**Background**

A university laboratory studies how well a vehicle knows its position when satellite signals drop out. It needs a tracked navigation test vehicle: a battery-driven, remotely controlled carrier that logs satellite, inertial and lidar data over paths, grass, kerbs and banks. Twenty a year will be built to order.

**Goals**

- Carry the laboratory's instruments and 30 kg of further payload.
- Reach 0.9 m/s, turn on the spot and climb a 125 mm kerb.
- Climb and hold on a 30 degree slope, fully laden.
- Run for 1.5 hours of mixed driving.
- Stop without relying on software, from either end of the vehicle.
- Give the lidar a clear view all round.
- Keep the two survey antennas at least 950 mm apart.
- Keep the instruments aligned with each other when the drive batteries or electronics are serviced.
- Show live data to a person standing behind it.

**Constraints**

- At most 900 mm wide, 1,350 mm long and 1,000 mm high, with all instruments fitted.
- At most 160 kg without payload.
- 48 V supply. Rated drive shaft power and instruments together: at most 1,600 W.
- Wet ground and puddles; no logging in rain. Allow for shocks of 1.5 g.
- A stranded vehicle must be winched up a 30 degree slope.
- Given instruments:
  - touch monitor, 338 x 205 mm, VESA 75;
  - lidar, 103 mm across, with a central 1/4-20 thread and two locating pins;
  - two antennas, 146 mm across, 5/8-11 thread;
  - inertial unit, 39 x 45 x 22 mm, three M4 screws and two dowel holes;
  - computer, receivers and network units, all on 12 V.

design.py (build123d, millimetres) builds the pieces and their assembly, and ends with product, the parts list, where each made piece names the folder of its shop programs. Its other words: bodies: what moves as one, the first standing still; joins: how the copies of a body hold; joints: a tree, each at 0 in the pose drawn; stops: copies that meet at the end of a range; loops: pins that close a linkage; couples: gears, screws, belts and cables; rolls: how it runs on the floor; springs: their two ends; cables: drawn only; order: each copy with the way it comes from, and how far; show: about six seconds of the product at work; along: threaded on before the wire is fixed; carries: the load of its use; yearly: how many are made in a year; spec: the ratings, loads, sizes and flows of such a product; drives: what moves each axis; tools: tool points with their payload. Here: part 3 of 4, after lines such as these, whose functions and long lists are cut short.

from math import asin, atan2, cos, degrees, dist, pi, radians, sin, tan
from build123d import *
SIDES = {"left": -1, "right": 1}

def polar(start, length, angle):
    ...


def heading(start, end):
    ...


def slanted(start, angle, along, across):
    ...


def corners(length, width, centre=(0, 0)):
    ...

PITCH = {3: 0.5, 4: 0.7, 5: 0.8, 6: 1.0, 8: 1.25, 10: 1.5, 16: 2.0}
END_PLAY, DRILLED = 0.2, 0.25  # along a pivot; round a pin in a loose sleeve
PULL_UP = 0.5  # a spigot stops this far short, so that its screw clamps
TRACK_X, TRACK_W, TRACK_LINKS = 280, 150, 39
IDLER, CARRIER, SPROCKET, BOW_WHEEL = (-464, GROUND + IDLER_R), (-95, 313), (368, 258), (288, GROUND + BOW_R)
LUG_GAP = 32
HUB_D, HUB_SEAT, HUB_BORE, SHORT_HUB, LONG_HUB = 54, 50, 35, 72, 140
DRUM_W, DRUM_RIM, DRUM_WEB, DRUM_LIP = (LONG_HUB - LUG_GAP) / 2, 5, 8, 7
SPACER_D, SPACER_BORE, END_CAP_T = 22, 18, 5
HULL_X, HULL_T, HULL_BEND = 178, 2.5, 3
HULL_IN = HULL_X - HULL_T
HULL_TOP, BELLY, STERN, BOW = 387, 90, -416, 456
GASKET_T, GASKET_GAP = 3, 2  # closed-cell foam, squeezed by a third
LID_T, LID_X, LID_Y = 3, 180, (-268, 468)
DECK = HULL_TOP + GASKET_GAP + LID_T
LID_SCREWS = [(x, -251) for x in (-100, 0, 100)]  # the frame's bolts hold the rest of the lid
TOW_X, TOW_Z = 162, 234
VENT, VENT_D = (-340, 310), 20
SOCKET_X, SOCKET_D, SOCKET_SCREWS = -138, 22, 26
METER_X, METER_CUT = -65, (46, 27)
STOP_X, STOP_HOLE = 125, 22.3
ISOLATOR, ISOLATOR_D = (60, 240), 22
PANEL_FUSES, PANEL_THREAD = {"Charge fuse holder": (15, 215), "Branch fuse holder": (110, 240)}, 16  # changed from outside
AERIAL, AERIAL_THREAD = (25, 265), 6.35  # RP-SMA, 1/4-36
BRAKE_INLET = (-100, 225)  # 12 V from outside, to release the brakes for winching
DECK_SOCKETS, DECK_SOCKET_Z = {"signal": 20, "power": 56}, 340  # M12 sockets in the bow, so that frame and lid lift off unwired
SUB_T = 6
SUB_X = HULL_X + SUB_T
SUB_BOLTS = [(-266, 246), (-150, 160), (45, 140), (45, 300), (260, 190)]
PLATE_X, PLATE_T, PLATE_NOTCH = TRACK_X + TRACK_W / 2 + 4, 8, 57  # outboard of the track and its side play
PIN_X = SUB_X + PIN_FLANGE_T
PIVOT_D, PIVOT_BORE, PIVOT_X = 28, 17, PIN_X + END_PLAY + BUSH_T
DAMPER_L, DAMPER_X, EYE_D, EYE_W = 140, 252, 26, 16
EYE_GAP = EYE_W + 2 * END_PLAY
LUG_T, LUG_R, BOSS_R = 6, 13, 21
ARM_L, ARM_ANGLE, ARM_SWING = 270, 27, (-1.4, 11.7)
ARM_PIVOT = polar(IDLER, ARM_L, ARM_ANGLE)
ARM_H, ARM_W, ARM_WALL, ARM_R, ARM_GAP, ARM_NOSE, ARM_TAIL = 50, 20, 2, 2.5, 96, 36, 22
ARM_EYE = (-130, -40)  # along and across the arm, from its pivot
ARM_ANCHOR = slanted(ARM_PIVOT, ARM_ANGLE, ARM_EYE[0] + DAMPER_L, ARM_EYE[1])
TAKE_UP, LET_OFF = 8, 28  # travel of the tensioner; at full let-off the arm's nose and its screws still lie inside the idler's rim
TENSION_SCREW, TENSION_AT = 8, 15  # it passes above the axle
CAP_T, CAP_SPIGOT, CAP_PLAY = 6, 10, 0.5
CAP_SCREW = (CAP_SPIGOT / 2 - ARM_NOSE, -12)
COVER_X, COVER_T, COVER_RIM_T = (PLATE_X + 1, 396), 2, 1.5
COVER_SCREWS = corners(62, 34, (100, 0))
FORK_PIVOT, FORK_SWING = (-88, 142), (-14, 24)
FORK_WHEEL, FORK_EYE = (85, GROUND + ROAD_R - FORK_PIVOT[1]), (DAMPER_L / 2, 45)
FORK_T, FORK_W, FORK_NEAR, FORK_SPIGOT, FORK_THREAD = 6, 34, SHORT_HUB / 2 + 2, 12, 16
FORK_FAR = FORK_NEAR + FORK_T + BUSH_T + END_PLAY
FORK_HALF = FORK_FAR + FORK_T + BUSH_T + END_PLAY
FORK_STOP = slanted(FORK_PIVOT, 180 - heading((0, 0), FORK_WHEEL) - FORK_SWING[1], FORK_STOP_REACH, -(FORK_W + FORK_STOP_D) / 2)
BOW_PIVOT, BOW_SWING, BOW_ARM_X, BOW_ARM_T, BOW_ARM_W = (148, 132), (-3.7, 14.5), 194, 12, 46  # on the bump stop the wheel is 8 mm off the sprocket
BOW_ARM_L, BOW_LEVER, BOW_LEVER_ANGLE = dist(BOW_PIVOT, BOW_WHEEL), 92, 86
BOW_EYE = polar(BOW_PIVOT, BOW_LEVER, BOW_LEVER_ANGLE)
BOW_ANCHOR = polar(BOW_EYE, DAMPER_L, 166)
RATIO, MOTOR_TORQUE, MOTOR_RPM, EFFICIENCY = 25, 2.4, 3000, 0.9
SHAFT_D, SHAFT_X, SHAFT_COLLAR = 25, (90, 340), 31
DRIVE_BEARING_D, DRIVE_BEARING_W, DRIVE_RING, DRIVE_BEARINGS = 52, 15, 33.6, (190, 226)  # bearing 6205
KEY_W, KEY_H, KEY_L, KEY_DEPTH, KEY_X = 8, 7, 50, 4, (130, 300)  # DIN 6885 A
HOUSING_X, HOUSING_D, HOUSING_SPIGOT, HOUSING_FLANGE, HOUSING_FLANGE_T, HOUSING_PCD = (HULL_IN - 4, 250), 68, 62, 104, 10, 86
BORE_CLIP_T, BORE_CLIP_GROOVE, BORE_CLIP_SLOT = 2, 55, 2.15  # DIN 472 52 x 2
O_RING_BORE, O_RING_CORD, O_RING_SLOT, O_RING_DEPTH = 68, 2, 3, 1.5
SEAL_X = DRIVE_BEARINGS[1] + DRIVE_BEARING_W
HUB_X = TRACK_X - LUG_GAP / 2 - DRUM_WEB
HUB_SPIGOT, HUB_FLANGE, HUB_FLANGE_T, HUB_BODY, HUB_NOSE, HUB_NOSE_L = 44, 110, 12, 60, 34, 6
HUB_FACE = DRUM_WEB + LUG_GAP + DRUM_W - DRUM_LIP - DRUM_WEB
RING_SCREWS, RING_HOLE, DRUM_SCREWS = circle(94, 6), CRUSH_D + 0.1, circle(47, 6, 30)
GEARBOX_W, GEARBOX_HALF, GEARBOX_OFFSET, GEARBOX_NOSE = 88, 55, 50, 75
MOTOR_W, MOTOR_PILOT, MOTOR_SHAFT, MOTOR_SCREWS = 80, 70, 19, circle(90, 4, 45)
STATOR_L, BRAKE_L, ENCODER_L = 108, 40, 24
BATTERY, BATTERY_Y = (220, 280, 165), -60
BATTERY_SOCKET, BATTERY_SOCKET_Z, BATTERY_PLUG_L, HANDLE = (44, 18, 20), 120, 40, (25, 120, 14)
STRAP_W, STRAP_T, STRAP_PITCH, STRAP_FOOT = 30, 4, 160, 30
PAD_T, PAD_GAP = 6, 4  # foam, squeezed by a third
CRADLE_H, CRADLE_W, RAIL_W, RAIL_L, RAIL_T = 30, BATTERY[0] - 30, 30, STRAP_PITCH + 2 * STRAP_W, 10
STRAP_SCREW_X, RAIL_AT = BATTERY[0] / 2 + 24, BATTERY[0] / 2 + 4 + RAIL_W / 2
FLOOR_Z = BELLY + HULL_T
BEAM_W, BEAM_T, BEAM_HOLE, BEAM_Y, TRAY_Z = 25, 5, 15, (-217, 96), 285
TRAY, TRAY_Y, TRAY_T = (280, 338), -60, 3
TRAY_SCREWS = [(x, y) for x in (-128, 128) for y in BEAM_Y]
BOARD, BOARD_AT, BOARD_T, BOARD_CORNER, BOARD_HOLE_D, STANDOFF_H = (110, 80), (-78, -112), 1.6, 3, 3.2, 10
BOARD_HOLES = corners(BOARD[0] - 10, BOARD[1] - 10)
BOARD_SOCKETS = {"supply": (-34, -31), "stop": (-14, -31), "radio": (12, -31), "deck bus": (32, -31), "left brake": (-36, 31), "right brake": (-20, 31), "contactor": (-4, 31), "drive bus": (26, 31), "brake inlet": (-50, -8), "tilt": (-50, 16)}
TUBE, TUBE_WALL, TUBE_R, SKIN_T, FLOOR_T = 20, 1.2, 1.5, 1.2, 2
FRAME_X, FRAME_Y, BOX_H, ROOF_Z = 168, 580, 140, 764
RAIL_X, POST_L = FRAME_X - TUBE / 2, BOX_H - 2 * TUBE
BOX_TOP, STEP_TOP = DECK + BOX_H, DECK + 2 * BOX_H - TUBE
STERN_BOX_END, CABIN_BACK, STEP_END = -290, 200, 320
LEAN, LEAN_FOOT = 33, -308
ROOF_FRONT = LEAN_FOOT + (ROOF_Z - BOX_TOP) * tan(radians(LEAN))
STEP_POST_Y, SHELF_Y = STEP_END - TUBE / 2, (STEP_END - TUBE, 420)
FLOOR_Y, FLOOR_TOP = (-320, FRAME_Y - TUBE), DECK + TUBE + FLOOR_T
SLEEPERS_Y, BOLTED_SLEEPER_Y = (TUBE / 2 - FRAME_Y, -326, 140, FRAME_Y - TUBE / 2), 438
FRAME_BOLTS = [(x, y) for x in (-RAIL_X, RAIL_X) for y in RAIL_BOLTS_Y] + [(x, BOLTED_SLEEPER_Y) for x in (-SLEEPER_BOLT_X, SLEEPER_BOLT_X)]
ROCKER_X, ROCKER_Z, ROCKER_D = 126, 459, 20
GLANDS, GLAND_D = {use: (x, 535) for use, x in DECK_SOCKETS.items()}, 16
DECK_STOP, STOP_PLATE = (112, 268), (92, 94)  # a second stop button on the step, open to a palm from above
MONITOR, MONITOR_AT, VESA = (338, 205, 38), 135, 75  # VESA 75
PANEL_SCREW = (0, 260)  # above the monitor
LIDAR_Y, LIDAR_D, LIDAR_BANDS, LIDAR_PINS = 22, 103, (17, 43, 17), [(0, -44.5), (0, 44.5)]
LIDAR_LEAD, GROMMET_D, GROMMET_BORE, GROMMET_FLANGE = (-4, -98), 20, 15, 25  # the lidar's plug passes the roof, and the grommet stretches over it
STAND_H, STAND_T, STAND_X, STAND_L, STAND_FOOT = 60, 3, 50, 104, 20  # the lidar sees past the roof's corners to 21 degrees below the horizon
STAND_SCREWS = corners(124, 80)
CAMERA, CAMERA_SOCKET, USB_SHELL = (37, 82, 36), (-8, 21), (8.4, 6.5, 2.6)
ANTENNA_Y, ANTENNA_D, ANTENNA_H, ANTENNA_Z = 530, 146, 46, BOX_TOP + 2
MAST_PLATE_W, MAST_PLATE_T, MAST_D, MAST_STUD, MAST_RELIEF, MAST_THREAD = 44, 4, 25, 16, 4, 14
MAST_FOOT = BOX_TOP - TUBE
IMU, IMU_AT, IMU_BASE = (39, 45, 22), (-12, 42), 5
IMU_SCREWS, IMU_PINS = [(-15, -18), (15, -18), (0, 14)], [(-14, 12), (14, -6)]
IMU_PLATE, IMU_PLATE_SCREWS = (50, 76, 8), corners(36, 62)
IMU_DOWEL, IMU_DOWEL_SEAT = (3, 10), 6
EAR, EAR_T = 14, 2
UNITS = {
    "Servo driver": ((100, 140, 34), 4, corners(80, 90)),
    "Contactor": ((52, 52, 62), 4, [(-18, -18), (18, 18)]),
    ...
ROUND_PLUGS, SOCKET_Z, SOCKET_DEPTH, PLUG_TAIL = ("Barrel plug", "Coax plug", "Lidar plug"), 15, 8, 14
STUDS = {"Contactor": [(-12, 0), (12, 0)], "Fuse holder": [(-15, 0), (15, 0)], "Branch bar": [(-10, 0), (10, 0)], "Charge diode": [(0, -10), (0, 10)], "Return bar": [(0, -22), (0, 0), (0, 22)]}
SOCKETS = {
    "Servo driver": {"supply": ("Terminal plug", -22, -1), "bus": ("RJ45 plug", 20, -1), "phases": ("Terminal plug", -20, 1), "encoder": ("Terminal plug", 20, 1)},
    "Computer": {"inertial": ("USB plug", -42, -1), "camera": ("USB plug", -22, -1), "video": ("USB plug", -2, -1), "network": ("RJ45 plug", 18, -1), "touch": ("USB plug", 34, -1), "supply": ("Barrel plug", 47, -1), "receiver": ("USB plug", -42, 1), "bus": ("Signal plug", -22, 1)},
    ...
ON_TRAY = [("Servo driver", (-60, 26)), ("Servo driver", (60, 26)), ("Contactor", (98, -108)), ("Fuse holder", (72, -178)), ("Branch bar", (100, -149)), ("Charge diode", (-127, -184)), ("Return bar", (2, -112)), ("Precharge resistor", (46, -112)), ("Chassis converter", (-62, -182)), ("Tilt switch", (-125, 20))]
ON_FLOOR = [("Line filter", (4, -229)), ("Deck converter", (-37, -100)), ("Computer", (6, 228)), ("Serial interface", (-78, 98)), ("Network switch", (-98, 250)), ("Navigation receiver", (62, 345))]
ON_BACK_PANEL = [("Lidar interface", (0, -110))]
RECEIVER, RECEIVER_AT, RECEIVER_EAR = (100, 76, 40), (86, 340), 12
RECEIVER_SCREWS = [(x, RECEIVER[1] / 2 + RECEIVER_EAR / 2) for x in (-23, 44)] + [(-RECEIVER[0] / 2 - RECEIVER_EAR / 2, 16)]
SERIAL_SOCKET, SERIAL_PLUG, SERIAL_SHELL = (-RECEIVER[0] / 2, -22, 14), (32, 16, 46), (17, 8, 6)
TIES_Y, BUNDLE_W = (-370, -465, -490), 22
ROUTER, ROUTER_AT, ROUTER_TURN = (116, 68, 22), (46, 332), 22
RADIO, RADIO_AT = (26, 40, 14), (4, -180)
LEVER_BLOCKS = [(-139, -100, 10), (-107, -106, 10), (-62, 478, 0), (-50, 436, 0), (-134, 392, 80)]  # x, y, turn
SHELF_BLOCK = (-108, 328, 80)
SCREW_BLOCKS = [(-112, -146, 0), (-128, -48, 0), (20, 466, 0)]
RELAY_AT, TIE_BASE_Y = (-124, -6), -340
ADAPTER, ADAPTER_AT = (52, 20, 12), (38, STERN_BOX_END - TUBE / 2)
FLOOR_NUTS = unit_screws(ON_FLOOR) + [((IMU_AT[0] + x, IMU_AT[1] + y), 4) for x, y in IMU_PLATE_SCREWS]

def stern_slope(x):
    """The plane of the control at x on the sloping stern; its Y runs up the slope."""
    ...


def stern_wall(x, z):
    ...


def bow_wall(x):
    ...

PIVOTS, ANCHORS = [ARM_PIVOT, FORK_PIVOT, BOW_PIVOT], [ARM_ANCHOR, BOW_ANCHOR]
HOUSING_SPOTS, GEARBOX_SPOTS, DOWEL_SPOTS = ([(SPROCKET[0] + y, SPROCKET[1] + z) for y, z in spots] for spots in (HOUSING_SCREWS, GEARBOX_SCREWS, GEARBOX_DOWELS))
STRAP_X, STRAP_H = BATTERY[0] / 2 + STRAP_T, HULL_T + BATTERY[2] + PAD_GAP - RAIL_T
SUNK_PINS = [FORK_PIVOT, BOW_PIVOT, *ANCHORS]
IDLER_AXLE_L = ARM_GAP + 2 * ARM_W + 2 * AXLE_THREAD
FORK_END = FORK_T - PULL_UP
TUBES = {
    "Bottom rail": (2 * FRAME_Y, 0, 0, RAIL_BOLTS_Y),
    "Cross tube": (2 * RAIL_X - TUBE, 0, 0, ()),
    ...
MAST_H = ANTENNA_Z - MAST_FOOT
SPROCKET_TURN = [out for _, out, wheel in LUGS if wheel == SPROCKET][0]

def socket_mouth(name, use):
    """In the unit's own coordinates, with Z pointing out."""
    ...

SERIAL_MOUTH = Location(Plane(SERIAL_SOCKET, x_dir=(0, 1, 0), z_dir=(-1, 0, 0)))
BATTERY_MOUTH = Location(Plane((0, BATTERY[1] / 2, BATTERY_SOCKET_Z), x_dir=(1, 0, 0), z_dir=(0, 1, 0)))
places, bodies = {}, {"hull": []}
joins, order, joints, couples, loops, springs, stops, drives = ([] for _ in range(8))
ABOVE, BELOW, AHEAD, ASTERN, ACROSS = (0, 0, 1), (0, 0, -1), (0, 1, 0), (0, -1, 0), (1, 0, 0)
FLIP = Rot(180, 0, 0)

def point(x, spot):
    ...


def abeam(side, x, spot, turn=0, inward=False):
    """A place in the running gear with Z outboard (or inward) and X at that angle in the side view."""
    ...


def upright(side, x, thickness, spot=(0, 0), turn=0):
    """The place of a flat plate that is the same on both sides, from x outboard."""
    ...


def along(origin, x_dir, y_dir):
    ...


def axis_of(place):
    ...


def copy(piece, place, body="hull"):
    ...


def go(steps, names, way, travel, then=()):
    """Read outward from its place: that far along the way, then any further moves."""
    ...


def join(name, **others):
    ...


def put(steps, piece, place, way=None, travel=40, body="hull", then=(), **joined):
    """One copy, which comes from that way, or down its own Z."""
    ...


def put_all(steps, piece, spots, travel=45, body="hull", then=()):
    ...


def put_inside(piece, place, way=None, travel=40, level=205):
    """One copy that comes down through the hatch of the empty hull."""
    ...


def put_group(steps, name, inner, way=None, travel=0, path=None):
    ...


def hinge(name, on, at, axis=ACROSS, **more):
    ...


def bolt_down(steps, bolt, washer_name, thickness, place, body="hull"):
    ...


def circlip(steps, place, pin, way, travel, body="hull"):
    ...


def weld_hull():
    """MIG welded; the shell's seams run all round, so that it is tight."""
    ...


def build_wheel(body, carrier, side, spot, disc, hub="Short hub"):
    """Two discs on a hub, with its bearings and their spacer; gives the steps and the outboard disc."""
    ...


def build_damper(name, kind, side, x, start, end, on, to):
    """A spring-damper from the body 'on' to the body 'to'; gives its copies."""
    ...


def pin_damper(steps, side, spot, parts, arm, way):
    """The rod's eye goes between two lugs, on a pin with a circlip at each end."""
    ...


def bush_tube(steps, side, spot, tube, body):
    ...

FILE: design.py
def build_drive(name, side):
    """Gearmotor, bearing housing and sprocket; gives the tooth ring."""
    sprocket, rotor, out = f"{name} sprocket", f"{name} motor", (side, 0, 0)
    gear_x = HULL_IN - GEARBOX_W / 2
    input_axis = along((side * gear_x, SPROCKET[0], SPROCKET[1] + GEARBOX_OFFSET), ABOVE, (-1, 0, 0))
    flange = input_axis * Pos(0, 0, GEARBOX_NOSE)
    steps = []
    gearbox = [copy("Gearbox case", upright(side, HULL_IN - GEARBOX_W, GEARBOX_W, SPROCKET) * Pos(0, 0, GEARBOX_W)), copy("Gearbox input", input_axis, rotor), copy("Gearbox output", abeam(side, gear_x, SPROCKET, SPROCKET_TURN), sprocket)]
    go(steps, gearbox, ABOVE, 0)
    motor = [copy("Motor stator", flange), copy("Motor rotor", flange, rotor), copy("Motor brake", flange), copy("Motor encoder", flange)]
    go(steps, motor, ASTERN, 50)
    put_all(steps, "Cap screw M6x16", [flange * Pos(*spot, 8) for spot in MOTOR_SCREWS], 20)
    put_group(order, f"{name} gearmotor", steps, path=[(-side * 60, 0, 0), (0, -3, 0), (0, 0, 220)])
    put_all(order, "Cap screw M8x20", [abeam(side, SUB_X, spot) for spot in GEARBOX_SPOTS], 25)

    def turning(x):
        return abeam(side, x, SPROCKET, SPROCKET_TURN)

    spindle = []
    shaft = put(spindle, "Drive shaft", turning(SHAFT_X[0]), body=sprocket)
    for x, way in zip(DRIVE_BEARINGS, (-side, side)):
        rings = copy("Drive bearing inner ring", turning(x), sprocket), copy("Drive bearing outer ring", turning(x))
        go(spindle, rings, (way, 0, 0), 130)
        join(rings[0], press=[shaft])
    steps = []
    housing = put(steps, "Bearing housing", abeam(side, SUB_X, SPROCKET))
    put_group(steps, f"{name} spindle", spindle, (-side, 0, 0), 180)
    put(steps, "Bore circlip", abeam(side, DRIVE_BEARINGS[0] - BORE_CLIP_T, SPROCKET), (-side, 0, 0), 110, snap=[housing])
    put(steps, "Seal sleeve", turning(SEAL_X), travel=110, body=sprocket)
    put(steps, "Shaft seal", abeam(side, HOUSING_X[1], SPROCKET, inward=True), out, 100, press=[housing])
    put(steps, "O-ring", abeam(side, SUB_X + O_RING_DEPTH / 2, SPROCKET), (-side, 0, 0), 100)
    for x in KEY_X:
        put(steps, "Key", turning(x) * Location(Plane((SHAFT_D / 2 - KEY_DEPTH, 0, 0), x_dir=(0, 0, 1), z_dir=(1, 0, 0))), travel=10, body=sprocket, press=[shaft])
    put_group(order, f"{name} bearing unit", steps, out, 110)
    put_all(order, "Cap screw M8x30", [abeam(side, SUB_X + HOUSING_FLANGE_T, spot) for spot in HOUSING_SPOTS])

    steps, hub = [], turning(HUB_X)
    put(steps, "Sprocket hub", hub, body=sprocket)
    ring = put(steps, "Tooth ring", hub * Pos(0, 0, DRUM_WEB), (-side, 0, 0), 50, sprocket)
    put_all(steps, "Ring sleeve", [hub * Pos(*spot, DRUM_WEB + LUG_GAP) * FLIP for spot in RING_SCREWS], 40, sprocket)
    put(steps, "Inner sprocket drum", hub * Pos(0, 0, DRUM_WEB - DRUM_W), (-side, 0, 0), 20, sprocket)
    put_all(steps, "Cap screw M6x50", [hub * Pos(*spot) * FLIP for spot in RING_SCREWS], 55, sprocket)
    put(steps, "Outer sprocket drum", hub * Pos(0, 0, DRUM_WEB + LUG_GAP), travel=60, body=sprocket)
    put_all(steps, "Button screw M6x20", [hub * Pos(*spot, HUB_FACE + DRUM_WEB) for spot in DRUM_SCREWS], 25, sprocket)
    put_group(order, f"{name} sprocket", steps, out, 140)
    bolt_down(order, "Hex bolt M10x25", "End cap", END_CAP_T, hub * Pos(0, 0, HUB_FACE + HUB_NOSE_L), sprocket)

    hinge(sprocket, "hull", point(side * TRACK_X, SPROCKET))
    hinge(rotor, "hull", list(input_axis.position), AHEAD)
    couples.append({"follows": rotor, "drive": sprocket, "ratio": RATIO, "between": gearbox[1:], "unit": True})
    rated = MOTOR_TORQUE * RATIO * EFFICIENCY
    drives.append({"joint": sprocket, "by": motor[:2], "rated": rated, "peak": 2 * rated, "speed": MOTOR_RPM * 6 / RATIO, "brake": True})
    return ring

def build_idler_arm(name, side):
    """The welded arm with its tensioner, idler and damper; gives the idler's outboard disc."""
    arm, axle, out = f"{name} idler arm", f"{name} tensioner", (side, 0, 0)
    forward, normal, aft, under = ((0, *polar((0, 0), 1, ARM_ANGLE + turn)) for turn in range(0, 360, 90))
    tube_x = [TRACK_X + way * (ARM_GAP + ARM_W) / 2 for way in (-1, 1)]
    eye = slanted(ARM_PIVOT, ARM_ANGLE, *ARM_EYE)
    steps = []
    brace = put(steps, "Arm brace", abeam(side, TRACK_X, polar(ARM_PIVOT, ARM_EYE[0], ARM_ANGLE), ARM_ANGLE), body=arm)
    for x in (DAMPER_X - EYE_GAP / 2 - LUG_T, DAMPER_X + EYE_GAP / 2):
        put(steps, "Arm lug", upright(side, x, LUG_T, eye, ARM_ANGLE + 180), under, 20, arm, weld=[brace])
    tubes = [put(steps, "Arm tube", upright(side, x, 0, IDLER, ARM_ANGLE), (side * way, 0, 0), 20, arm, weld=[brace]) for x, way in zip(tube_x, (-1, 1))]
    pivot = put(steps, "Pivot tube", abeam(side, PIVOT_X, ARM_PIVOT), travel=180, body=arm, weld=tubes)
    put(steps, "Cover bracket", abeam(side, tube_x[1] + ARM_W / 2, IDLER, ARM_ANGLE), travel=20, body=arm, weld=tubes[1:])
    bush_tube(steps, side, ARM_PIVOT, pivot, arm)
    sliders = [put(steps, "Slider", upright(side, x, 0, IDLER, ARM_ANGLE), aft, 90, axle) for x in tube_x]
    wheel, disc = build_wheel(f"{name} idler", axle, side, IDLER, "Idler disc")
    for way in (-1, 1):
        put(wheel, "Idler spacer", abeam(side, TRACK_X + way * ARM_GAP / 2, IDLER, inward=way > 0), (side * way, 0, 0), 20, axle)
    put_group(steps, f"{name} idler", wheel, aft, 160)
    put(steps, "Idler axle", abeam(side, TRACK_X - IDLER_AXLE_L / 2, IDLER), travel=IDLER_AXLE_L, body=axle)
    for inward in (True, False):
        face = abeam(side, TRACK_X, IDLER, inward=inward) * Pos(0, 0, ARM_GAP / 2 + ARM_W)
        clamp = put(steps, "Washer M16", face, travel=25, body=axle)
        put(steps, "Lock nut M16", face * Pos(0, 0, 3), travel=25, body=axle)  # tightened to 60 N m
    hinge(arm, "hull", point(side * TRACK_X, ARM_PIVOT), (-1, 0, 0), range=ARM_SWING)
    joints.append({"name": axle, "type": "slide", "on": arm, "moves": axle, "at": point(side * TRACK_X, IDLER), "axis": aft, "range": [-LET_OFF, TAKE_UP], "holds_by": [clamp, tubes[1]]})
    # With the side plates on, the vehicle on its tracks and the axle's nuts slack, both screws are turned by hand until the damper has its drawn length;
    for which, x, slider in zip(("inner", "outer"), tube_x, sliders):
        screw, end = f"{name} {which} tension screw", along(point(side * x, polar(IDLER, -ARM_NOSE, ARM_ANGLE)), normal, ACROSS)
        unit, line = [], end * Pos(TENSION_AT, 0, 0)
        bolt = put(unit, "Hex bolt M8x70", line * Pos(0, 0, -CAP_T) * FLIP, body=screw)
        put(unit, "Arm cap", end, forward, 75, arm)
        put(unit, "Screw keeper", line * Pos(0, 0, CAP_SPIGOT + END_PLAY), forward, 60, screw, glue=[bolt])  # set with a feeler and locked with strong thread adhesive
        put_group(steps, screw, unit, aft, 70)
        put(steps, "Button screw M4x12", abeam(side, x, slanted(IDLER, ARM_ANGLE, *CAP_SCREW), inward=which == "inner") * Pos(0, 0, ARM_W / 2), travel=15, body=arm)
        hinge(screw, arm, list(line.position), forward)
        if which == "inner":
            couples.append({"follows": axle, "drive": screw, "ratio": PITCH[TENSION_SCREW] / 360, "between": [slider, bolt]})
        else:
            couples.append({"follows": screw, "drive": axle, "ratio": 360 / PITCH[TENSION_SCREW], "between": [bolt, slider]})
    pin_damper(steps, side, eye, build_damper(f"{name} idler damper", "Idler damper", side, DAMPER_X, ARM_ANCHOR, eye, "hull", arm), arm, under)
    put_group(order, arm, steps, out, 200)
    return disc


def build_forks(name, side, stop):
    """Two crossed forks with their road wheels and one damper between them; gives the outboard discs."""
    out, steps, forks, discs = (side, 0, 0), [], [], []
    for end, way in (("stern", -1), ("bow", 1)):
        wheel, eye = ((FORK_PIVOT[0] + way * y, FORK_PIVOT[1] + z) for y, z in (FORK_WHEEL, FORK_EYE))
        forks.append((f"{name} {end} fork", way, wheel, eye))
        hinge(forks[-1][0], "hull", point(side * TRACK_X, FORK_PIVOT), (way, 0, 0), range=FORK_SWING)

    def plate(fork, way, half):
        """The stern fork stands further inboard, the bow fork further outboard; each bush has its flange outside."""
        x = TRACK_X + half * ((FORK_FAR if half == way else FORK_NEAR) + FORK_T / 2)
        middle, pair = along(point(side * x, FORK_PIVOT), (0, way, 0), ABOVE), []
        cheek = put(pair, "Fork plate", middle * Pos(0, 0, -FORK_T / 2), body=fork)
        put(pair, "Short bush", abeam(side, x + half * FORK_T / 2, FORK_PIVOT, inward=half < 0), travel=10, body=fork, press=[cheek])
        if steps:
            put_group(steps, cheek, pair, out, 20)
        else:
            steps.extend(pair)
        return cheek

    inboard = [plate(fork, way, -1) for fork, way, _, _ in forks]
    stops.append({"joint": forks[0][0], "at": FORK_SWING[1], "between": [inboard[0], stop]})
    ties = []
    for fork, way, wheel, eye in forks:
        start, unit = TRACK_X + way * (FORK_FAR + FORK_END), []
        put(unit, "Road axle", abeam(side, start, wheel, inward=way > 0), body=fork)
        inner, disc = build_wheel(fork.replace("fork", "road wheel"), fork, side, wheel, "Road disc")
        put_group(unit, fork.replace("fork", "road wheel"), inner, (-way * side, 0, 0), 90)
        put(unit, "Axle ring", abeam(side, TRACK_X - way * SHORT_HUB / 2, wheel, inward=way > 0), travel=12, body=fork)
        put_group(steps, f"{fork} axle", unit, out, 20)
        ties.append(put(steps, "Fork tie", abeam(side, start, eye, inward=way > 0), out, 20, fork))
        circlip(steps, abeam(side, TRACK_X - EYE_GAP / 2, eye, inward=True), ties[-1], out, 65, fork)
        discs.append(disc)
    go(steps, build_damper(f"{name} fork damper", "Fork damper", side, TRACK_X, forks[0][3], forks[1][3], forks[0][0], forks[1][0]), out, 65)
    for (fork, way, _, eye), tie in zip(forks, ties):
        circlip(steps, abeam(side, TRACK_X + EYE_GAP / 2, eye), tie, out, 50, fork)
        plate(fork, way, 1)
    for fork, way, *spots in forks:
        for half in (-1, 1):
            x = TRACK_X + half * ((FORK_FAR if half == way else FORK_NEAR) + FORK_T)
            for spot in spots:
                bolt_down(steps, "Hex bolt M8x16", "Washer M8", 1.6, abeam(side, x, spot, inward=half < 0), fork)
    put(order, "Inner fork sleeve", abeam(side, PIN_X, FORK_PIVOT), travel=180)
    put_group(order, f"{name} forks", steps, out, 170)
    put(order, "Outer fork sleeve", abeam(side, TRACK_X + FORK_HALF, FORK_PIVOT), travel=35)
    return discs


def mount_wide_wheel(steps, name, carrier, side, spot, disc):
    wheel, runner = build_wheel(name, carrier, side, spot, disc, "Long hub")
    put_group(steps, name, wheel, (side, 0, 0), 150)
    bolt_down(steps, "Hex bolt M8x25", "Axle cap", END_CAP_T, abeam(side, TRACK_X + LONG_HUB / 2, spot), carrier)
    return runner


def build_bow_arm(name, side):
    arm, out, steps = f"{name} bow arm", (side, 0, 0), []
    tube = put(steps, "Pivot tube", abeam(side, PIVOT_X, BOW_PIVOT), body=arm)
    for x in (DAMPER_X - EYE_GAP / 2 - LUG_T, DAMPER_X + EYE_GAP / 2):
        put(steps, "Bow lever", upright(side, x, LUG_T, BOW_PIVOT, BOW_LEVER_ANGLE), out, 140, arm, weld=[tube])
    put(steps, "Bow arm", upright(side, BOW_ARM_X, BOW_ARM_T, BOW_PIVOT, heading(BOW_PIVOT, BOW_WHEEL)), (-side, 0, 0), 30, arm, weld=[tube])
    bush_tube(steps, side, BOW_PIVOT, tube, arm)
    put(steps, "Bow axle", abeam(side, BOW_ARM_X + PULL_UP, BOW_WHEEL), travel=20, body=arm)
    bolt_down(steps, "Hex bolt M10x25", "End cap", END_CAP_T, abeam(side, BOW_ARM_X, BOW_WHEEL, inward=True), arm)
    runner = mount_wide_wheel(steps, f"{name} bow wheel", arm, side, BOW_WHEEL, "Bow drum")
    hinge(arm, "hull", point(side * TRACK_X, BOW_PIVOT), range=BOW_SWING)
    pin_damper(steps, side, BOW_EYE, build_damper(f"{name} bow damper", "Bow damper", side, DAMPER_X, BOW_ANCHOR, BOW_EYE, "hull", arm), arm, ABOVE)
    put_group(order, arm, steps, out, 190)
    return runner


def build_side(name, side):
    out = (side, 0, 0)
    steps = []
    subframe = put(steps, "Subframe", upright(side, HULL_X, SUB_T))
    for piece, spot in zip(("Gearbox dowel", "Gearbox diamond pin"), DOWEL_SPOTS):  # the lands stand square to the line between the two
        put(steps, piece, abeam(side, SUB_X, spot, heading(*DOWEL_SPOTS) + 90, inward=True), travel=10, press=[subframe])
    put_group(order, subframe, steps, out, 40)  # bedded on sealant, which closes the holes behind it; the film is left out
    put_all(order, "Hex bolt M10x25", [abeam(side, SUB_X, spot) for spot in SUB_BOLTS])
    for spot in SUB_BOLTS:
        put_inside("Lock nut M10", abeam(side, HULL_IN, spot, inward=True), travel=22)
    put_all(order, "Pivot pin", [abeam(side, HULL_X + PULL_UP, spot) for spot in PIVOTS], 20)
    anchors = put_all(order, "Anchor pin", [abeam(side, HULL_X + PULL_UP, spot) for spot in ANCHORS], 20)
    fork_stop = put(order, "Fork stop", abeam(side, HULL_X + PULL_UP, FORK_STOP), travel=20)
    for spot in PIVOTS + ANCHORS + [FORK_STOP]:
        put_inside("Washer M10", abeam(side, HULL_IN, spot, inward=True), travel=28)
        put_inside("Cap screw M10x25", abeam(side, HULL_IN - 2, spot, inward=True), travel=26)
    put(order, "Carrier axle", abeam(side, HULL_X + PULL_UP, CARRIER), travel=20)
    put_inside("End cap", abeam(side, HULL_IN, CARRIER, inward=True), travel=28)
    put_inside("Hex bolt M10x25", abeam(side, HULL_IN - END_CAP_T, CARRIER, inward=True), travel=28)
    ring = build_drive(name, side)
    runners = {"carrier roller": mount_wide_wheel(order, f"{name} carrier roller", "hull", side, CARRIER, "Carrier drum")}
    for spot, pin in zip(ANCHORS, anchors):
        circlip(order, abeam(side, DAMPER_X - EYE_GAP / 2, spot, inward=True), pin, out, 125)
    runners["stern road wheel"], runners["bow road wheel"] = build_forks(name, side, fork_stop)
    runners["bow wheel"], runners["idler"] = build_bow_arm(name, side), build_idler_arm(name, side)
    for spot, pin in zip(ANCHORS, anchors):
        circlip(order, abeam(side, DAMPER_X + EYE_GAP / 2, spot), pin, out, 105)
    # The endless track goes on from outboard, over the sprocket first and the idler last, whose rim its lugs pass with 49 mm of slack.
    # With the idler arm strapped down on its stop, the tensioner's let-off frees 53 mm, and jacking up the bow arm 26 more.
    track = copy("Track", upright(side, TRACK_X, 0))
    order.append({"put": [track], "in_place": "wound"})
    couples.extend({"follows": f"{name} {wheel}", "drive": f"{name} sprocket", "between": [runner, ring], "belt": track} for wheel, runner in runners.items())
    put(order, f"{name.title()} side plate", upright(side, PLATE_X, PLATE_T), out)
    put_all(order, "Countersunk screw M8x25", [abeam(side, PLATE_X + PLATE_T, spot) for spot in SUNK_PINS])
    bolt_down(order, "Hex bolt M8x25", "Washer M8", 1.6, abeam(side, PLATE_X + PLATE_T, ARM_PIVOT))
    steps, arm = [], f"{name} idler arm"
    face = put(steps, "Cover face", abeam(side, COVER_X[1] - COVER_T, IDLER, ARM_ANGLE), body=arm)
    put(steps, "Cover rim", abeam(side, COVER_X[0], IDLER, ARM_ANGLE), (-side, 0, 0), 20, arm, weld=[face])
    put_group(order, f"{name} cover", steps, out, 60)
    put_all(order, "Button screw M4x6", [abeam(side, COVER_X[1], IDLER, ARM_ANGLE) * Pos(*spot) for spot in COVER_SCREWS], 10, arm)
    return [[f"{name} {wheel}", runners[wheel]] for wheel in ("stern road wheel", "bow road wheel")]


def plug_in(steps, piece, unit, place, then):
    for use, (kind, _, _) in SOCKETS.get(piece, {}).items():
        put(steps, kind, place * socket_mouth(piece, use), travel=SOCKET_DEPTH + 1, then=then, press=[unit])  # pushed home by hand, and most have a latch besides


def screw_on(steps, units, face, thickness=0, then=()):
    """Boxed units that stand on a sheet, screwed from behind it if its thickness is given, or else down through their ears."""
    head, screws_then = (Pos(0, 0, -thickness) * FLIP, ()) if thickness else (Pos(0, 0, EAR_T), then)
    for piece, at in units:
        _, thread, spots = UNITS[piece]
        unit = put(steps, piece, face * Pos(*at), travel=50, then=then)
        put_all(steps, f"Button screw M{thread}x8", [face * Pos(at[0] + x, at[1] + y) * head for x, y in spots], 50, then=screws_then)
        plug_in(steps, piece, unit, face * Pos(*at), [tuple(Vector(axis_of(face)) * 50), *then])


def fit_out_hull(shell, walls):
    for side, wall in zip(SIDES.values(), walls):
        put(order, "Tow eye", Location(stern_wall(side * TOW_X, TOW_Z)), travel=20)
        put(order, "Vent plug", abeam(side, HULL_X, VENT), travel=15)
        put_inside("Vent nut", abeam(side, HULL_IN, VENT, inward=True), travel=100, level=VENT[1])
    wall = Location(stern_wall(*ISOLATOR))
    put_inside("Isolator", wall, AHEAD, 45)
    put(order, "Isolator nut", wall, travel=40)
    for piece, spot in [*PANEL_FUSES.items(), ("Brake inlet", BRAKE_INLET)]:
        put(order, piece, Location(stern_wall(*spot)), travel=50)
        put_inside("Panel nut", Location(stern_wall(*spot)) * Pos(0, 0, -HULL_T) * FLIP, travel=65)
    put(order, "Aerial", Location(stern_wall(*AERIAL)), travel=15)
    put_inside("Aerial nut", Location(stern_wall(*AERIAL)) * Pos(0, 0, -HULL_T) * FLIP, travel=65)
    for use, x in DECK_SOCKETS.items():
        put(order, f"Deck {use} socket", Location(bow_wall(x)), travel=20)
        put(order, "Panel nut", Location(bow_wall(x)) * Pos(0, 0, -HULL_T) * FLIP, travel=60, then=[(0, 0, 120)])
    # Tow eyes, isolator, fuse holders, aerial, meter and sockets are bedded on sealant; the film is left out
    meter, socket, stop = (Location(stern_slope(x)) for x in (METER_X, SOCKET_X, STOP_X))
    parts = copy("Voltmeter", meter), copy("Voltmeter display", meter)
    go(order, parts, axis_of(meter), 25)
    join(parts[0], snap=[shell], glue=parts[1:])
    put(order, "Charging socket", socket, travel=25)
    put_all(order, "Button screw M3x10", [socket * Pos(*spot, 2.5) for spot in corners(SOCKET_SCREWS, SOCKET_SCREWS)], 12)
    for spot in corners(SOCKET_SCREWS, SOCKET_SCREWS):
        put_inside("Lock nut M3", socket * Pos(*spot, -HULL_T) * FLIP, travel=90)
    go(order, [copy("Stop button body", stop), copy("Stop button head", stop)], axis_of(stop), 20)
    put_inside("Stop button nut", stop * Pos(0, 0, -HULL_T) * FLIP, travel=90)
    put_inside("Stop button contacts", stop, axis_of(stop * FLIP), 70)

    seat = Pos(0, BATTERY_Y, FLOOR_Z + HULL_T)
    battery = put(order, "Battery", seat, travel=320)
    for way in (-1, 1):
        steps, foot = [], Pos(0, BATTERY_Y + way * STRAP_PITCH / 2, FLOOR_Z + RAIL_T)
        strap = put(steps, "Battery strap", foot)
        put(steps, "Strap pad", foot * Pos(0, 0, STRAP_H - PAD_T), BELOW, 170, glue=[strap])
        put_group(order, strap, steps, ABOVE, 300)
        put_all(order, "Cap screw M6x12", [foot * Pos(side * STRAP_SCREW_X, 0, STRAP_T) for side in SIDES.values()], 15)

    steps, top = [], Pos(0, 0, TRAY_Z + TRAY_T)
    tray = put(steps, "Electrics tray", Pos(0, 0, TRAY_Z))
    screw_on(steps, ON_TRAY, top, TRAY_T)
    put(steps, "Radio receiver", top * Pos(*RADIO_AT), glue=[tray])
    spots = [top * Pos(*BOARD_AT) * Pos(*spot) for spot in BOARD_HOLES]
    put_all(steps, "Standoff", spots, 10)
    put_all(steps, "Button screw M3x8", [spot * Pos(0, 0, -TRAY_T) * FLIP for spot in spots], 10)
    put(steps, "Controller board", top * Pos(*BOARD_AT, STANDOFF_H))
    put_all(steps, "Button screw M3x6", [spot * Pos(0, 0, STANDOFF_H + BOARD_T) for spot in spots], 10)
    put_group(order, "electrics", steps, ABOVE, 130)
    put_all(order, "Button screw M5x10", [top * Pos(*spot) for spot in TRAY_SCREWS], 12)
    put(order, "Battery plug", seat * BATTERY_MOUTH, travel=70, then=[(0, 0, 220)], press=[battery])  # on last and off first, so that the tray is handled dead

    put(order, "Lid gasket", Pos(0, 0, HULL_TOP - (GASKET_T - GASKET_GAP) / 2))
    put_all(order, "Lid spacer", [Pos(*spot, HULL_TOP) for spot in LID_SCREWS + FRAME_BOLTS], 10)
    put(order, "Lid", Pos(0, 0, DECK - LID_T), travel=30)
    put_all(order, "Button screw M5x10", [Pos(*spot, DECK) for spot in LID_SCREWS], 12)


LEANING = along((0, LEAN_FOOT, BOX_TOP), ACROSS, (0, sin(radians(LEAN)), cos(radians(LEAN))))
BACK_WALL = along((0, CABIN_BACK - SKIN_T, (STEP_TOP + ROOF_Z - TUBE) / 2), ABOVE, (-1, 0, 0))
STERN_PANEL = along((0, -FRAME_Y, 0), ACROSS, ABOVE)
ROOF_TOP = ROOF_Z + SKIN_T
ROUTER_PLACE = Pos(*ROUTER_AT, FLOOR_TOP + UNITS["Navigation receiver"][0][2]) * Rot(0, 0, ROUTER_TURN)


def weld_frame(steps):
    """TIG welded in a jig; the sleeves' welds are dressed flush, and the panels are stitched on from inside."""
    half = TUBE / 2

    def tube(piece, start, x_dir, y_dir, way, *welded):
        return put(steps, piece, along(start, x_dir, y_dir) * Pos(TUBES[piece][0] / 2, 0, 0), way, 25, weld=welded)

    def pair(piece, y, z, x_dir, way, *welded):
        return [tube(piece, (side * RAIL_X, y, z), x_dir, (-side, 0, 0), way, *(w if isinstance(w, str) else w[k] for w in welded)) for k, side in enumerate(SIDES.values())]

    def cross(y, z, way, between, piece="Cross tube"):
        return tube(piece, (half - RAIL_X, y, z), ACROSS, AHEAD, way, *between)

    def end_rail(y, top, inward, posts):
        return tube("End rail", (-RAIL_X, y, top - half), ACROSS, inward, ABOVE, *posts)

    low, foot = DECK + half, DECK + TUBE
    rails = [tube("Bottom rail", (-RAIL_X, -FRAME_Y, low), AHEAD, (-1, 0, 0), ABOVE)]
    sleepers = [cross(y, low, ACROSS, rails) for y in SLEEPERS_Y] + [cross(BOLTED_SLEEPER_Y, low, ACROSS, rails, "Bolted cross tube")]
    rails.append(tube("Bottom rail", (RAIL_X, -FRAME_Y, low), AHEAD, (-1, 0, 0), ACROSS, *sleepers))
    for x, y in FRAME_BOLTS:
        put(steps, "Frame sleeve", Pos(x, y, DECK), travel=25, weld=[sleepers[-1] if y == BOLTED_SLEEPER_Y else rails[x > 0]])
    stern_posts, front_posts, bow_posts = (pair("Short post", y, foot, ABOVE, ABOVE, rails) for y in (half - FRAME_Y, STERN_BOX_END - half, FRAME_Y - half))
    step_posts = pair("Step post", STEP_POST_Y, foot, ABOVE, ABOVE, rails)
    sheet = []
    floor = put(sheet, "Floor", Pos(0, 0, foot), weld=rails)
    for spot, thread in FLOOR_NUTS:
        put(sheet, f"Clinch nut M{thread}", Pos(*spot, foot) * FLIP, travel=5, press=[floor])
    put_group(steps, "floor", sheet, ABOVE, 260)
    stern_rail, bow_rail = end_rail(half - FRAME_Y, BOX_TOP, AHEAD, stern_posts), end_rail(FRAME_Y - half, BOX_TOP, ASTERN, bow_posts)
    stern_box = pair("Stern box rail", half - FRAME_Y, BOX_TOP - half, AHEAD, ABOVE, stern_rail, stern_posts, front_posts)
    bow_box = pair("Bow box rail", FRAME_Y - half, BOX_TOP - half, ASTERN, ABOVE, bow_rail, bow_posts, step_posts)
    stern_cross = cross(STERN_BOX_END - half, BOX_TOP - half, ABOVE, stern_box)
    bearers = [cross(STEP_POST_Y, BOX_TOP - half, ASTERN, step_posts), cross(SHELF_Y[1] - half, BOX_TOP - half, ABOVE, bow_box)]
    shelf = put(steps, "Shelf", Pos(0, 0, BOX_TOP), travel=130, weld=bearers)
    step_end = end_rail(STEP_POST_Y, STEP_TOP, ASTERN, step_posts)
    step_rails = pair("Step rail", STEP_POST_Y, STEP_TOP - half, ASTERN, ABOVE, step_end, step_posts)
    put(steps, "Stop plate", Pos(0, 0, STEP_TOP), weld=[step_end, step_rails[1]])
    cross(CABIN_BACK - half, STEP_TOP - half, ABOVE, step_rails)
    cabin_posts = pair("Cabin post", CABIN_BACK - half, STEP_TOP, ABOVE, ABOVE, step_rails)
    slope = Plane(LEANING)
    leaning = [tube("Leaning post", (side * RAIL_X, LEAN_FOOT + half / cos(radians(LEAN)), BOX_TOP), slope.y_dir, slope.z_dir, ABOVE, stern_box[k]) for k, side in enumerate(SIDES.values())]
    roof_rails = [tube("Roof rail", (side * RAIL_X, CABIN_BACK - TUBES["Roof rail"][0], ROOF_Z - half), AHEAD, ABOVE, ABOVE, leaning[k], cabin_posts[k]) for k, side in enumerate(SIDES.values())]
    for y in (ROOF_FRONT + half + 2, CABIN_BACK - half):
        cross(y, ROOF_Z - half, ABOVE, roof_rails)
    for way, rail in ((-1, stern_rail), (1, bow_rail)):
        put(steps, "Antenna bracket", Pos(0, way * ANTENNA_Y, MAST_FOOT - MAST_PLATE_T) * Rot(0, 0, 90 - way * 90), BELOW, 20, weld=[rail])
    put(steps, "Back panel", BACK_WALL * Pos(0, 0, -SKIN_T), AHEAD, 20, weld=cabin_posts)
    stern = put(steps, "Stern panel", STERN_PANEL, weld=[*stern_posts, stern_rail])
    put(steps, "Bow panel", along((0, FRAME_Y, 0), (-1, 0, 0), ABOVE), weld=[*bow_posts, bow_rail])
    put(steps, "Monitor panel", LEANING, weld=leaning)
    return floor, shelf, rails[0], stern_box[1], stern_cross, stern, put(steps, "Roof", Pos(0, 0, ROOF_Z), weld=roof_rails)


def build_upper_frame():
    """The units on the floor are screwed from above; router, camera, adapter, connectors and relay stand on adhesive pads."""
    steps, top, to_port = [], Pos(0, 0, FLOOR_TOP), (-420, 0, 0)
    floor, shelf, left_rail, right_rail, stern_cross, stern, roof = weld_frame(steps)
    put_all(steps, "Cable gland", [top * Pos(*spot) for spot in GLANDS.values()], 15)
    put_all(steps, "Cable gland nut", [top * Pos(*spot, -FLOOR_T) * FLIP for spot in GLANDS.values()], 15)
    screw_on(steps, ON_FLOOR[-1:], top, then=[(0, -200, 0), to_port])
    put(steps, "Router", ROUTER_PLACE, travel=10, then=[(0, -200, 0), to_port], glue=["Navigation receiver-1"])
    screw_on(steps, ON_FLOOR[-2:-1], top, then=[(0, -100, 0), to_port])
    screw_on(steps, ON_FLOOR[:-2], top, then=[(0, -20, 0), to_port])
    screw_on(steps, ON_BACK_PANEL, BACK_WALL, SKIN_T, [to_port])
    place = Pos(*RECEIVER_AT, BOX_TOP + FLOOR_T)
    receiver = put(steps, "Reference receiver", place, travel=5, then=[(0, 60, 0), (0, 0, 150)])
    put_all(steps, "Button screw M4x12", [place * Pos(*spot, 3) for spot in RECEIVER_SCREWS], 14)
    put_all(steps, "Lock nut M4", [place * Pos(*spot, -FLOOR_T) * FLIP for spot in RECEIVER_SCREWS], 30, then=[to_port])
    plug_in(steps, "Reference receiver", receiver, place, [(0, 0, 150)])
    socket = place * SERIAL_MOUTH
    hood = put(steps, "Serial plug", socket, travel=10, then=[(0, -120, 0), to_port], press=[receiver])  # its two jack screws are left out
    put(steps, "Screw terminal", socket * Pos(0, 0, SERIAL_PLUG[2]), travel=10, then=[(0, -120, 0), to_port], glue=[hood])  # sold as part of the plug
    put(steps, "Lever connector", Pos(*SHELF_BLOCK[:2], BOX_TOP + FLOOR_T) * Rot(0, 0, SHELF_BLOCK[2]), travel=5, then=[(0, 60, 0), (0, 0, 150)], glue=[shelf])
    for y in TIES_Y:
        tie = copy("Cable tie", along((RAIL_X, y, BOX_TOP - TUBE / 2), ACROSS, ABOVE))
        steps.append({"put": [tie], "in_place": "tied"})
        join(tie, tie=[right_rail])
    put(steps, "Tie base", Pos(-RAIL_X, TIE_BASE_Y, DECK + TUBE), travel=10, glue=[left_rail])
    put(steps, "Video adapter", Pos(*ADAPTER_AT, BOX_TOP - TUBE), BELOW, 10, then=[(0, 60, 0), to_port], glue=[stern_cross])
    stop = Pos(*DECK_STOP, STEP_TOP + FLOOR_T)
    go(steps, [copy("Stop button body", stop), copy("Stop button head", stop)], ABOVE, 20)
    put(steps, "Stop button nut", stop * Pos(0, 0, -FLOOR_T) * FLIP, travel=30, then=[(120, 0, 0)])
    put(steps, "Stop button contacts", stop, BELOW, 15, then=[(120, 0, 0)])

    unit, seat = [], top * Pos(*IMU_AT, IMU_PLATE[2])
    plate = put(unit, "Inertial plate", top * Pos(*IMU_AT))
    for piece, spot in zip(("Dowel", "Diamond pin"), IMU_PINS):  # the lands stand square to the line between the two
        put(unit, piece, seat * Pos(*spot, -IMU_DOWEL_SEAT) * Rot(0, 0, heading(*IMU_PINS) + 90), travel=10, press=[plate])
    go(unit, [copy("Inertial unit base", seat), copy("Inertial unit case", seat)], ABOVE, 10)
    put_all(unit, "Cap screw M4x12", [seat * Pos(*spot, IMU_BASE) for spot in IMU_SCREWS], 35)
    put_group(steps, "inertial unit", unit, ABOVE, 50)
    put_all(steps, "Button screw M4x16", [seat * Pos(*spot) for spot in IMU_PLATE_SCREWS], 20)
    for piece, spots in (("Lever connector", LEVER_BLOCKS), ("Screw terminal", SCREW_BLOCKS), ("Relay", [(*RELAY_AT, 0)])):
        for x, y, turn in spots:
            put(steps, piece, top * Pos(x, y) * Rot(0, 0, turn), travel=20, glue=[floor])
    for side in SIDES.values():
        put(steps, "Rocker switch", STERN_PANEL * Pos(side * ROCKER_X, ROCKER_Z, SKIN_T), travel=25, snap=[stern])

    monitor = LEANING * Pos(0, MONITOR_AT, SKIN_T)
    put(steps, "Button screw M3x6", LEANING * Pos(*PANEL_SCREW, SKIN_T), travel=10)
    put(steps, "Lock nut M3", LEANING * Pos(*PANEL_SCREW) * FLIP, travel=6, then=[(0, 0, -40), to_port])
    case, screen = copy("Monitor case", monitor), copy("Monitor screen", monitor)
    go(steps, [case, screen], axis_of(monitor), 30)
    join(screen, glue=[case])  # on its maker's foam tape
    put_all(steps, "Button screw M4x8", [monitor * Pos(*spot, -SKIN_T) * FLIP for spot in corners(VESA, VESA)], 30, then=[to_port])
    stand = Pos(0, LIDAR_Y, ROOF_TOP)
    put(steps, "Lidar stand", stand)
    put_all(steps, "Button screw M4x12", [stand * Pos(*spot, STAND_T) for spot in STAND_SCREWS], 15)
    put_all(steps, "Lock nut M4", [stand * Pos(*spot, -SKIN_T) * FLIP for spot in STAND_SCREWS], 40, then=[to_port])
    lidar = stand * Pos(0, 0, STAND_H)
    parts = [copy(f"Lidar {part}", lidar) for part in ("base", "window", "cap")] + [copy("Lidar head", lidar, "lidar")]
    go(steps, parts, ABOVE, 20)
    put(steps, "Lidar screw", lidar * Pos(0, 0, -STAND_T) * FLIP, travel=25, then=[(0, 300, 0)])
    put(steps, "Grommet", Pos(*LIDAR_LEAD, ROOF_TOP), travel=10, snap=[roof])
    hinge("lidar", "hull", [0, LIDAR_Y, ROOF_TOP + STAND_H + sum(LIDAR_BANDS) / 2], ABOVE)
    drives.append({"joint": "lidar", "by": [parts[0], parts[3]], "rated": 0.02, "peak": 0.05, "speed": 3600})
    lookout = along((0, CABIN_BACK, (STEP_TOP + ROOF_Z - TUBE) / 2), ABOVE, ACROSS)  # on the back panel, below the lidar's view
    camera = put(steps, "Camera", lookout, then=[(0, 0, 150)], glue=["Back panel-1"])
    put(steps, "Camera plug", lookout * Pos(CAMERA_SOCKET[0], CAMERA[1] / 2, CAMERA_SOCKET[1]), ACROSS, then=[(0, 0, 150)], press=[camera])
    for way in (-1, 1):
        foot = Pos(0, way * ANTENNA_Y, MAST_FOOT)
        put(steps, "Antenna post", foot)
        put(steps, "Hex bolt M8x16", foot * Pos(0, 0, -MAST_PLATE_T) * FLIP, travel=18)
        put(steps, "Antenna", foot * Pos(0, 0, MAST_H) * Rot(0, 0, -way * 50), travel=20)
    put_group(order, "upper frame", steps, ABOVE, 50)
    for side in SIDES.values():
        put_all(order, "Button screw M6x35", [top * Pos(*spot) for spot in FRAME_BOLTS if spot[0] * side > 0], 40, then=[(side * 100, 0, 0)])
    for use, x in DECK_SOCKETS.items():
        put(order, f"Deck {use} plug", Location(bow_wall(x)), travel=15)


hull_shell, hull_walls = weld_hull()
road_wheels = [wheel for name, side in SIDES.items() for wheel in build_side(name, side)]
fit_out_hull(hull_shell, hull_walls)
build_upper_frame()

# ---------------------------------------------------------------- wiring


def on(piece, x=0, y=0, z=0, n=0, way=ABOVE):
    """A terminal in a copy's own coordinates, and the way in which its lead leaves."""
    return places[piece][n] * Location(Plane((x, y, z), z_dir=way))


def plugged(piece, use, n=0, x=0):
    return places[piece][n] * socket_mouth(piece, use) * Pos(x, 0, PLUG_TAIL)


def stud(piece, k, angle):
    return on(piece, *STUDS[piece][k], UNITS[piece][0][2] + 7, way=(*polar((0, 0), 1, angle), 0.3))


def board(use, pin=0):
    return on("Controller board", *BOARD_SOCKETS[use], BOARD_T) * Pos(1.25 * pin, 0)


def isolator(side):
    """Its battery side is 1, its load side -1."""
    return on("Isolator", 0, 12 * side, -HULL_T - 56, way=BELOW)


def fuse_tab(piece, side):
    return on(piece, 0, 4 * side, -46, way=BELOW)


def stop_contact(n, side):
    return on("Stop button contacts", 5, 12 * side, -47, n, BELOW)


def deck_pin(use, x, y):
    return on(f"Deck {use} socket", x, y, -15, way=BELOW)


def from_hull(use):
    """From a plug in the bow up through its gland in the floor."""
    x, y = GLANDS[use]
    return [on(f"Deck {use} plug", 0, 0, 44), (x, y - 10, DECK_SOCKET_Z + 10), (x, y, DECK - 8), (x, y, FLOOR_TOP - 12), (x, y, FLOOR_TOP + 10), (x, y, FLOOR_TOP + 28)]


def adapter(end):
    return on("Video adapter", end * ADAPTER[0] / 2, 0, -ADAPTER[2] / 2, way=(end, 0, 0))


def lead(diameter, colour, start, *route):
    *between, end = route
    points = [start.position, *map(Vector, between), end.position]
    ways = [Vector(axis_of(start)), *(after - before for before, after in zip(points, points[2:])), -Vector(axis_of(end))]
    return {"d": diameter, "finish": f"{colour} rubber", "through": [["hull", [round(v, 1) for v in p], [round(v, 3) for v in w.normalized()]] for p, w in zip(points, ways)]}


def pair(diameter, colour, start, *route):
    """A live core and its black return, side by side. Each end is (kind of block, its number, place across it, its end)."""
    *between, end = route
    (first, n, x, out), (last, m, u, into) = start, end
    return [lead(diameter, core, first(n, x + 2.5 * way, out), *[Vector(p) + Vector(way * diameter * 0.6, 0, 0) for p in between], last(m, u + 2.5 * way, into)) for core, way in ((colour, -1), ("black", 1))]


def drive_leads(n, side):
    """Phases, encoder and brake of one motor."""
    phases, encoder = plugged("Servo driver", "phases", n), plugged("Servo driver", "encoder", n)
    socket = MOTOR_W / 2 + 7, -side * 13
    return [
        lead(8, "orange", phases, (phases.position.X + side * 3, 150, 318), (side * 82, 190, 350), on("Motor stator", socket[0], -socket[1], STATOR_L - 14, n, (0, side, 0))),
        lead(5, "grey", encoder, (encoder.position.X, 126, 322), (side * 92, 132, 346), on("Motor encoder", MOTOR_W / 2, side * 9, STATOR_L + BRAKE_L + 10, n, (0, side, 0))),
        lead(4, "black", board(f"{list(SIDES)[n]} brake"), (-106 + 12 * n, -68, 335), (side * 70, 60, 345), (side * 100, 140, 368), on("Motor stator", socket[0], 0, STATOR_L - 6, n)),
    ]


def converter(k):
    """The k-th of the deck converter's seven terminals."""
    return on("Deck converter", (k - 3) * 9.5, 8 - UNITS["Deck converter"][0][1] / 2, 19, way=(0, -1, 0.3))


def lever(n, x, end):
    return on("Lever connector", x, end * 20, 7, n, (0, end, 0))


def terminal(n, x, end):
    return on("Screw terminal", x, end * 8, 9, n, (0, end, 0))


def relay(n, x, end):
    return on("Relay", x, end * 13, 9, n, (0, end, 0))


def spare_coax():
    """Two and a half turns, tied along the inside of the stern box's right rail."""
    turn = [(TIES_Y[0] + 5, 4), (TIES_Y[2] - 5, 4), (TIES_Y[2] - 38, 3), (TIES_Y[2] - 56, 16), (TIES_Y[2] - 38, 32), (TIES_Y[2] - 5, 16), (TIES_Y[0] + 5, 16), (TIES_Y[0] + 32, 32), (TIES_Y[0] + 46, 17), (TIES_Y[0] + 30, 3)]
    return [(RAIL_X - TUBE / 2 - 4 - 7 * k, y, BOX_TOP - drop) for k in range(3) for y, drop in turn][:-8]


GROMMET = [(*LIDAR_LEAD, ROOF_TOP + 5), (*LIDAR_LEAD, ROOF_Z - 6)]

# Rails and what they feed. Single cores come in pairs, a coloured live one and its black return; the stop loop in the hull is red.
# Every other lead is sheathed and has all the cores that its unit needs.
#   48 V, 30 Ah battery, 120 A plug, 80 A fuse, isolator: 16 mm2; 40 A rated and 76 A peak in all
#     charging socket, blocking diode, 15 A fuse, to the isolator's battery side: 2.5 mm2; the socket's pins are dead without a charger
#     behind the contactor, 6 mm2: two servo drivers, 18 A rated and 36 A peak each
#     across it, 100 ohm to precharge them, which passes 6 W at most and can't turn a braked motor
#     ahead of it, through a 6.3 A fuse to the branch bar: chassis converter (1.5 A), voltmeter, and by the power socket and line filter the deck converter (2.5 A)
#   12 V 5 A, chassis converter: controller board, which makes 5 V and 3.3 V for itself and the radio receiver, whose aerial stands outside the hull
#     both stop buttons in series with the contactor's coil (0.5 A) and both brakes (0.9 A each), each switched by the board
#   12 V from outside, by the brake inlet: both brakes alone. On the board, each brake has one diode from the inlet and one from its own switch
#   12 V 8 A, deck converter: one rocker switch feeds the monitor, the other two lever blocks. Every lever block gets +12 V and 0 V
#     the first feeds the computer, the navigation receiver and, through the timer relay, the network switch
#     the second feeds the router, the reference receiver and the lidar's interface, and this the lidar
#   5 V, from the computer's USB: camera, and the inertial unit through its serial interface
#   Motors: phases (orange, 3 x 2.5 mm2) and Hall sensors with encoder (grey) to their drivers
#   Data: CAN from the board to the drivers and, by the signal socket, to the computer's CAN port; inertial unit (RS-422) and reference receiver (RS-232)
#     to the two ports of the serial interface; navigation receiver by USB; lidar by Ethernet, timed by the reference receiver's pulse
# The computer passes the slope to the board, which holds the speed to 0.3 m/s down more than 20 degrees, so that a stop can't pitch the vehicle over.
# The tilt switch backs this up: its contact runs straight through the board and by spare cores of the drive bus to the speed-limit input of both drivers.
cables = [
    lead(7, "red", on("Battery plug", -10, 0, BATTERY_PLUG_L), (10, 180, 215), (120, 160, 222), (156, 60, 230), (156, -90, 250), (157, -135, 300), (134, -176, 336), stud("Fuse holder", 1, 0)),
    lead(7, "black", on("Battery plug", 10, 0, BATTERY_PLUG_L), (34, 160, 226), (112, 140, 234), (150, 60, 242), (156, -20, 262), (154, -52, 318), (100, -64, 345), (45, -76, 336), stud("Return bar", 2, 10)),
    lead(7, "red", stud("Fuse holder", 0, 250), (42, -235, 326), (46, -295, 262), isolator(1)),
    lead(7, "red", isolator(-1), (78, -295, 262), (112, -235, 325), (116, -170, 364), stud("Contactor", 1, 275)),
    lead(5, "red", stud("Contactor", 0, 170), (52, -98, 350), (42, -86, 320), plugged("Servo driver", "supply", 1, 7)),
    lead(5, "red", stud("Contactor", 0, 180), (0, -100, 362), (-60, -92, 345), (-74, -80, 320), plugged("Servo driver", "supply", 0, 7)),
    lead(5, "black", stud("Return bar", 1, 10), (26, -102, 318), plugged("Servo driver", "supply", 1, -7)),
    lead(5, "black", stud("Return bar", 1, 180), (-55, -108, 338), (-86, -88, 324), plugged("Servo driver", "supply", 0, -7)),
    lead(2, "red", stud("Contactor", 1, 250), (88, -144, 358), (52, -152, 318), on("Precharge resistor", 0, -25, 10, way=ASTERN)),
    lead(2, "red", on("Precharge resistor", 0, 25, 10, way=AHEAD), (52, -78, 312), (60, -100, 356), stud("Contactor", 0, 160)),
    lead(4, "red", isolator(-1), (82, -338, 236), (98, -342, 238), fuse_tab("Branch fuse holder", 1)),
    lead(4, "red", fuse_tab("Branch fuse holder", -1), (124, -310, 250), (142, -245, 310), (146, -170, 330), (134, -150, 324), stud("Branch bar", 1, 0)),
    lead(4, "red", stud("Branch bar", 0, 180), (50, -152, 324), (10, -158, 316), on("Chassis converter", 37, 12, 14, way=ACROSS)),
    lead(4, "black", stud("Return bar", 0, 260), (-2, -166, 324), (-6, -184, 311), on("Chassis converter", 37, -4, 14, way=ACROSS)),
    lead(4, "black", on("Chassis converter", -37, 0, 14, way=(-1, 0, 0)), (-111, -178, 314), (-112, -158, 334), board("supply")),
    lead(3, "red", board("stop", -1), (-84, -165, 344), (20, -250, 332), (100, -304, 276), stop_contact(0, -1)),
    lead(3, "red", stop_contact(0, 1), (128, -304, 274), (96, -240, 340), (30, -140, 374), (16, 100, 352), (16, 380, 344), deck_pin("signal", -3, 0)),
    lead(3, "red", deck_pin("signal", 3, 0), (23, 380, 344), (22, 100, 352), (-10, -60, 372), (-70, -120, 360), (-88, -138, 330), board("stop", 1)),
    lead(3, "black", board("contactor"), (-66, -86, 352), (20, -118, 345), on("Contactor", -26, -14, 40, way=(-1, 0, 0))),
    lead(3, "grey", board("radio"), (-52, -148, 328), (-8, -146, 326), on("Radio receiver", 0, RADIO[1] / 2 - 2, RADIO[2] - 6)),
    lead(3, "black", on("Radio receiver", 8, -RADIO[1] / 2, RADIO[2] / 2, way=ASTERN), (16, -245, 295), (24, -340, 268), on("Aerial", 0, 0, -10, way=BELOW)),
    lead(4, "grey", board("drive bus"), (-40, -92, 320), (-32, -82, 308), plugged("Servo driver", "bus", 0)),
    lead(3, "grey", on("Tilt switch", 0, -30, 10, way=ASTERN), (-128, -45, 312), (-128, -78, 320), board("tilt")),
    lead(4, "black", on("Brake inlet", 0, 0, -15, way=BELOW), (-136, -330, 240), (-156, -255, 298), (-156, -205, 310), (-146, -140, 326), board("brake inlet")),
    lead(4, "grey", board("drive bus"), (-30, -74, 330), (50, -70, 328), (74, -76, 314), plugged("Servo driver", "bus", 1)),
    lead(3, "red", on("Voltmeter", 6, 0, -20, way=BELOW), (-50, -325, 276), (-14, -250, 322), (24, -180, 338), (58, -154, 332), stud("Branch bar", 0, 185)),
    lead(3, "black", on("Voltmeter", -6, 0, -20, way=BELOW), (-60, -325, 276), (-24, -250, 322), (-10, -180, 336), stud("Return bar", 0, 250)),
    lead(4, "red", on("Charging socket", 5, 0, -20, way=BELOW), (-126, -318, 276), (-130, -250, 316), stud("Charge diode", 0, 268)),
    lead(4, "red", stud("Charge diode", 1, 340), (-98, -200, 330), (-50, -256, 306), (0, -315, 232), fuse_tab("Charge fuse holder", 1)),
    lead(4, "red", fuse_tab("Charge fuse holder", -1), (24, -342, 219), (40, -338, 234), isolator(1)),
    lead(4, "black", on("Charging socket", -5, 0, -20, way=BELOW), (-134, -316, 270), (-86, -246, 322), (-24, -184, 344), stud("Return bar", 0, 240)),
    *(cable for n, side in enumerate(SIDES.values()) for cable in drive_leads(n, side)),
    lead(4, "red", stud("Branch bar", 1, 20), (138, -124, 334), (132, -66, 352), (70, 40, 360), (60, 200, 350), (59, 380, 342), deck_pin("power", 3, 0)),
    lead(4, "black", stud("Return bar", 2, 80), (20, -40, 336), (46, 60, 348), (53, 200, 348), (53, 380, 342), deck_pin("power", -3, 0)),
    lead(4, "grey", board("deck bus"), (-36, -128, 340), (0, -40, 346), (10, 100, 342), (20, 380, 337), deck_pin("signal", 0, 3)),
    lead(6, "black", *from_hull("power"), (64, 524, 468), (100, 486, 466), (126, 420, 432), (131, 340, 426), (130, 200, 422), (129, -80, 422), (128, -190, 424), (116, -224, 430), on("Line filter", 80, 0, 18, way=ACROSS)),
    lead(3, "red", on("Line filter", 10, 15, 26, way=AHEAD), (6, -196, 440), converter(6)),
    lead(3, "black", on("Line filter", -2, 15, 26, way=AHEAD), (-5, -196, 440), converter(5)),
    lead(6, "grey", *from_hull("signal"), (20, 520, 462), (20, 503, 448), (20, 493, 428), terminal(3, 0, 1)),
    lead(4, "grey", terminal(3, -8, -1), (-4, 436, 420), (-22, 390, 424), (-18, 330, 428), plugged("Computer", "bus")),
    lead(4, "grey", terminal(3, 8, -1), (56, 440, 426), (118, 410, 460), (130, 320, 480), (122, 274, 540), stop_contact(1, 1)),
    lead(3, "red", converter(0), (-80, -196, 432), (-102, -176, 424), terminal(1, 10, -1)),
    lead(3, "black", converter(1), (-78, -204, 432), (-108, -180, 424), terminal(1, 5, -1)),
    lead(5, "black", terminal(1, -10, -1), (-126, -240, 419), (-134, -330, 419), (-138, -470, 424), on("Rocker switch", 0, 0, -22, 0, BELOW)),
    lead(5, "black", terminal(1, -3, -1), (-108, -236, 419), (-70, -272, 419), (20, -286, 419), (128, -345, 420), (134, -470, 428), on("Rocker switch", 0, 0, -22, 1, BELOW)),
    *pair(2, "red", (terminal, 1, -11, 1), (lever, 1, 0, -1)),
    *pair(2, "red", (terminal, 1, 9, 1), (lever, 2, 0, -1)),
    *pair(2, "red", (lever, 1, 5, 1), (terminal, 2, -8, -1)),
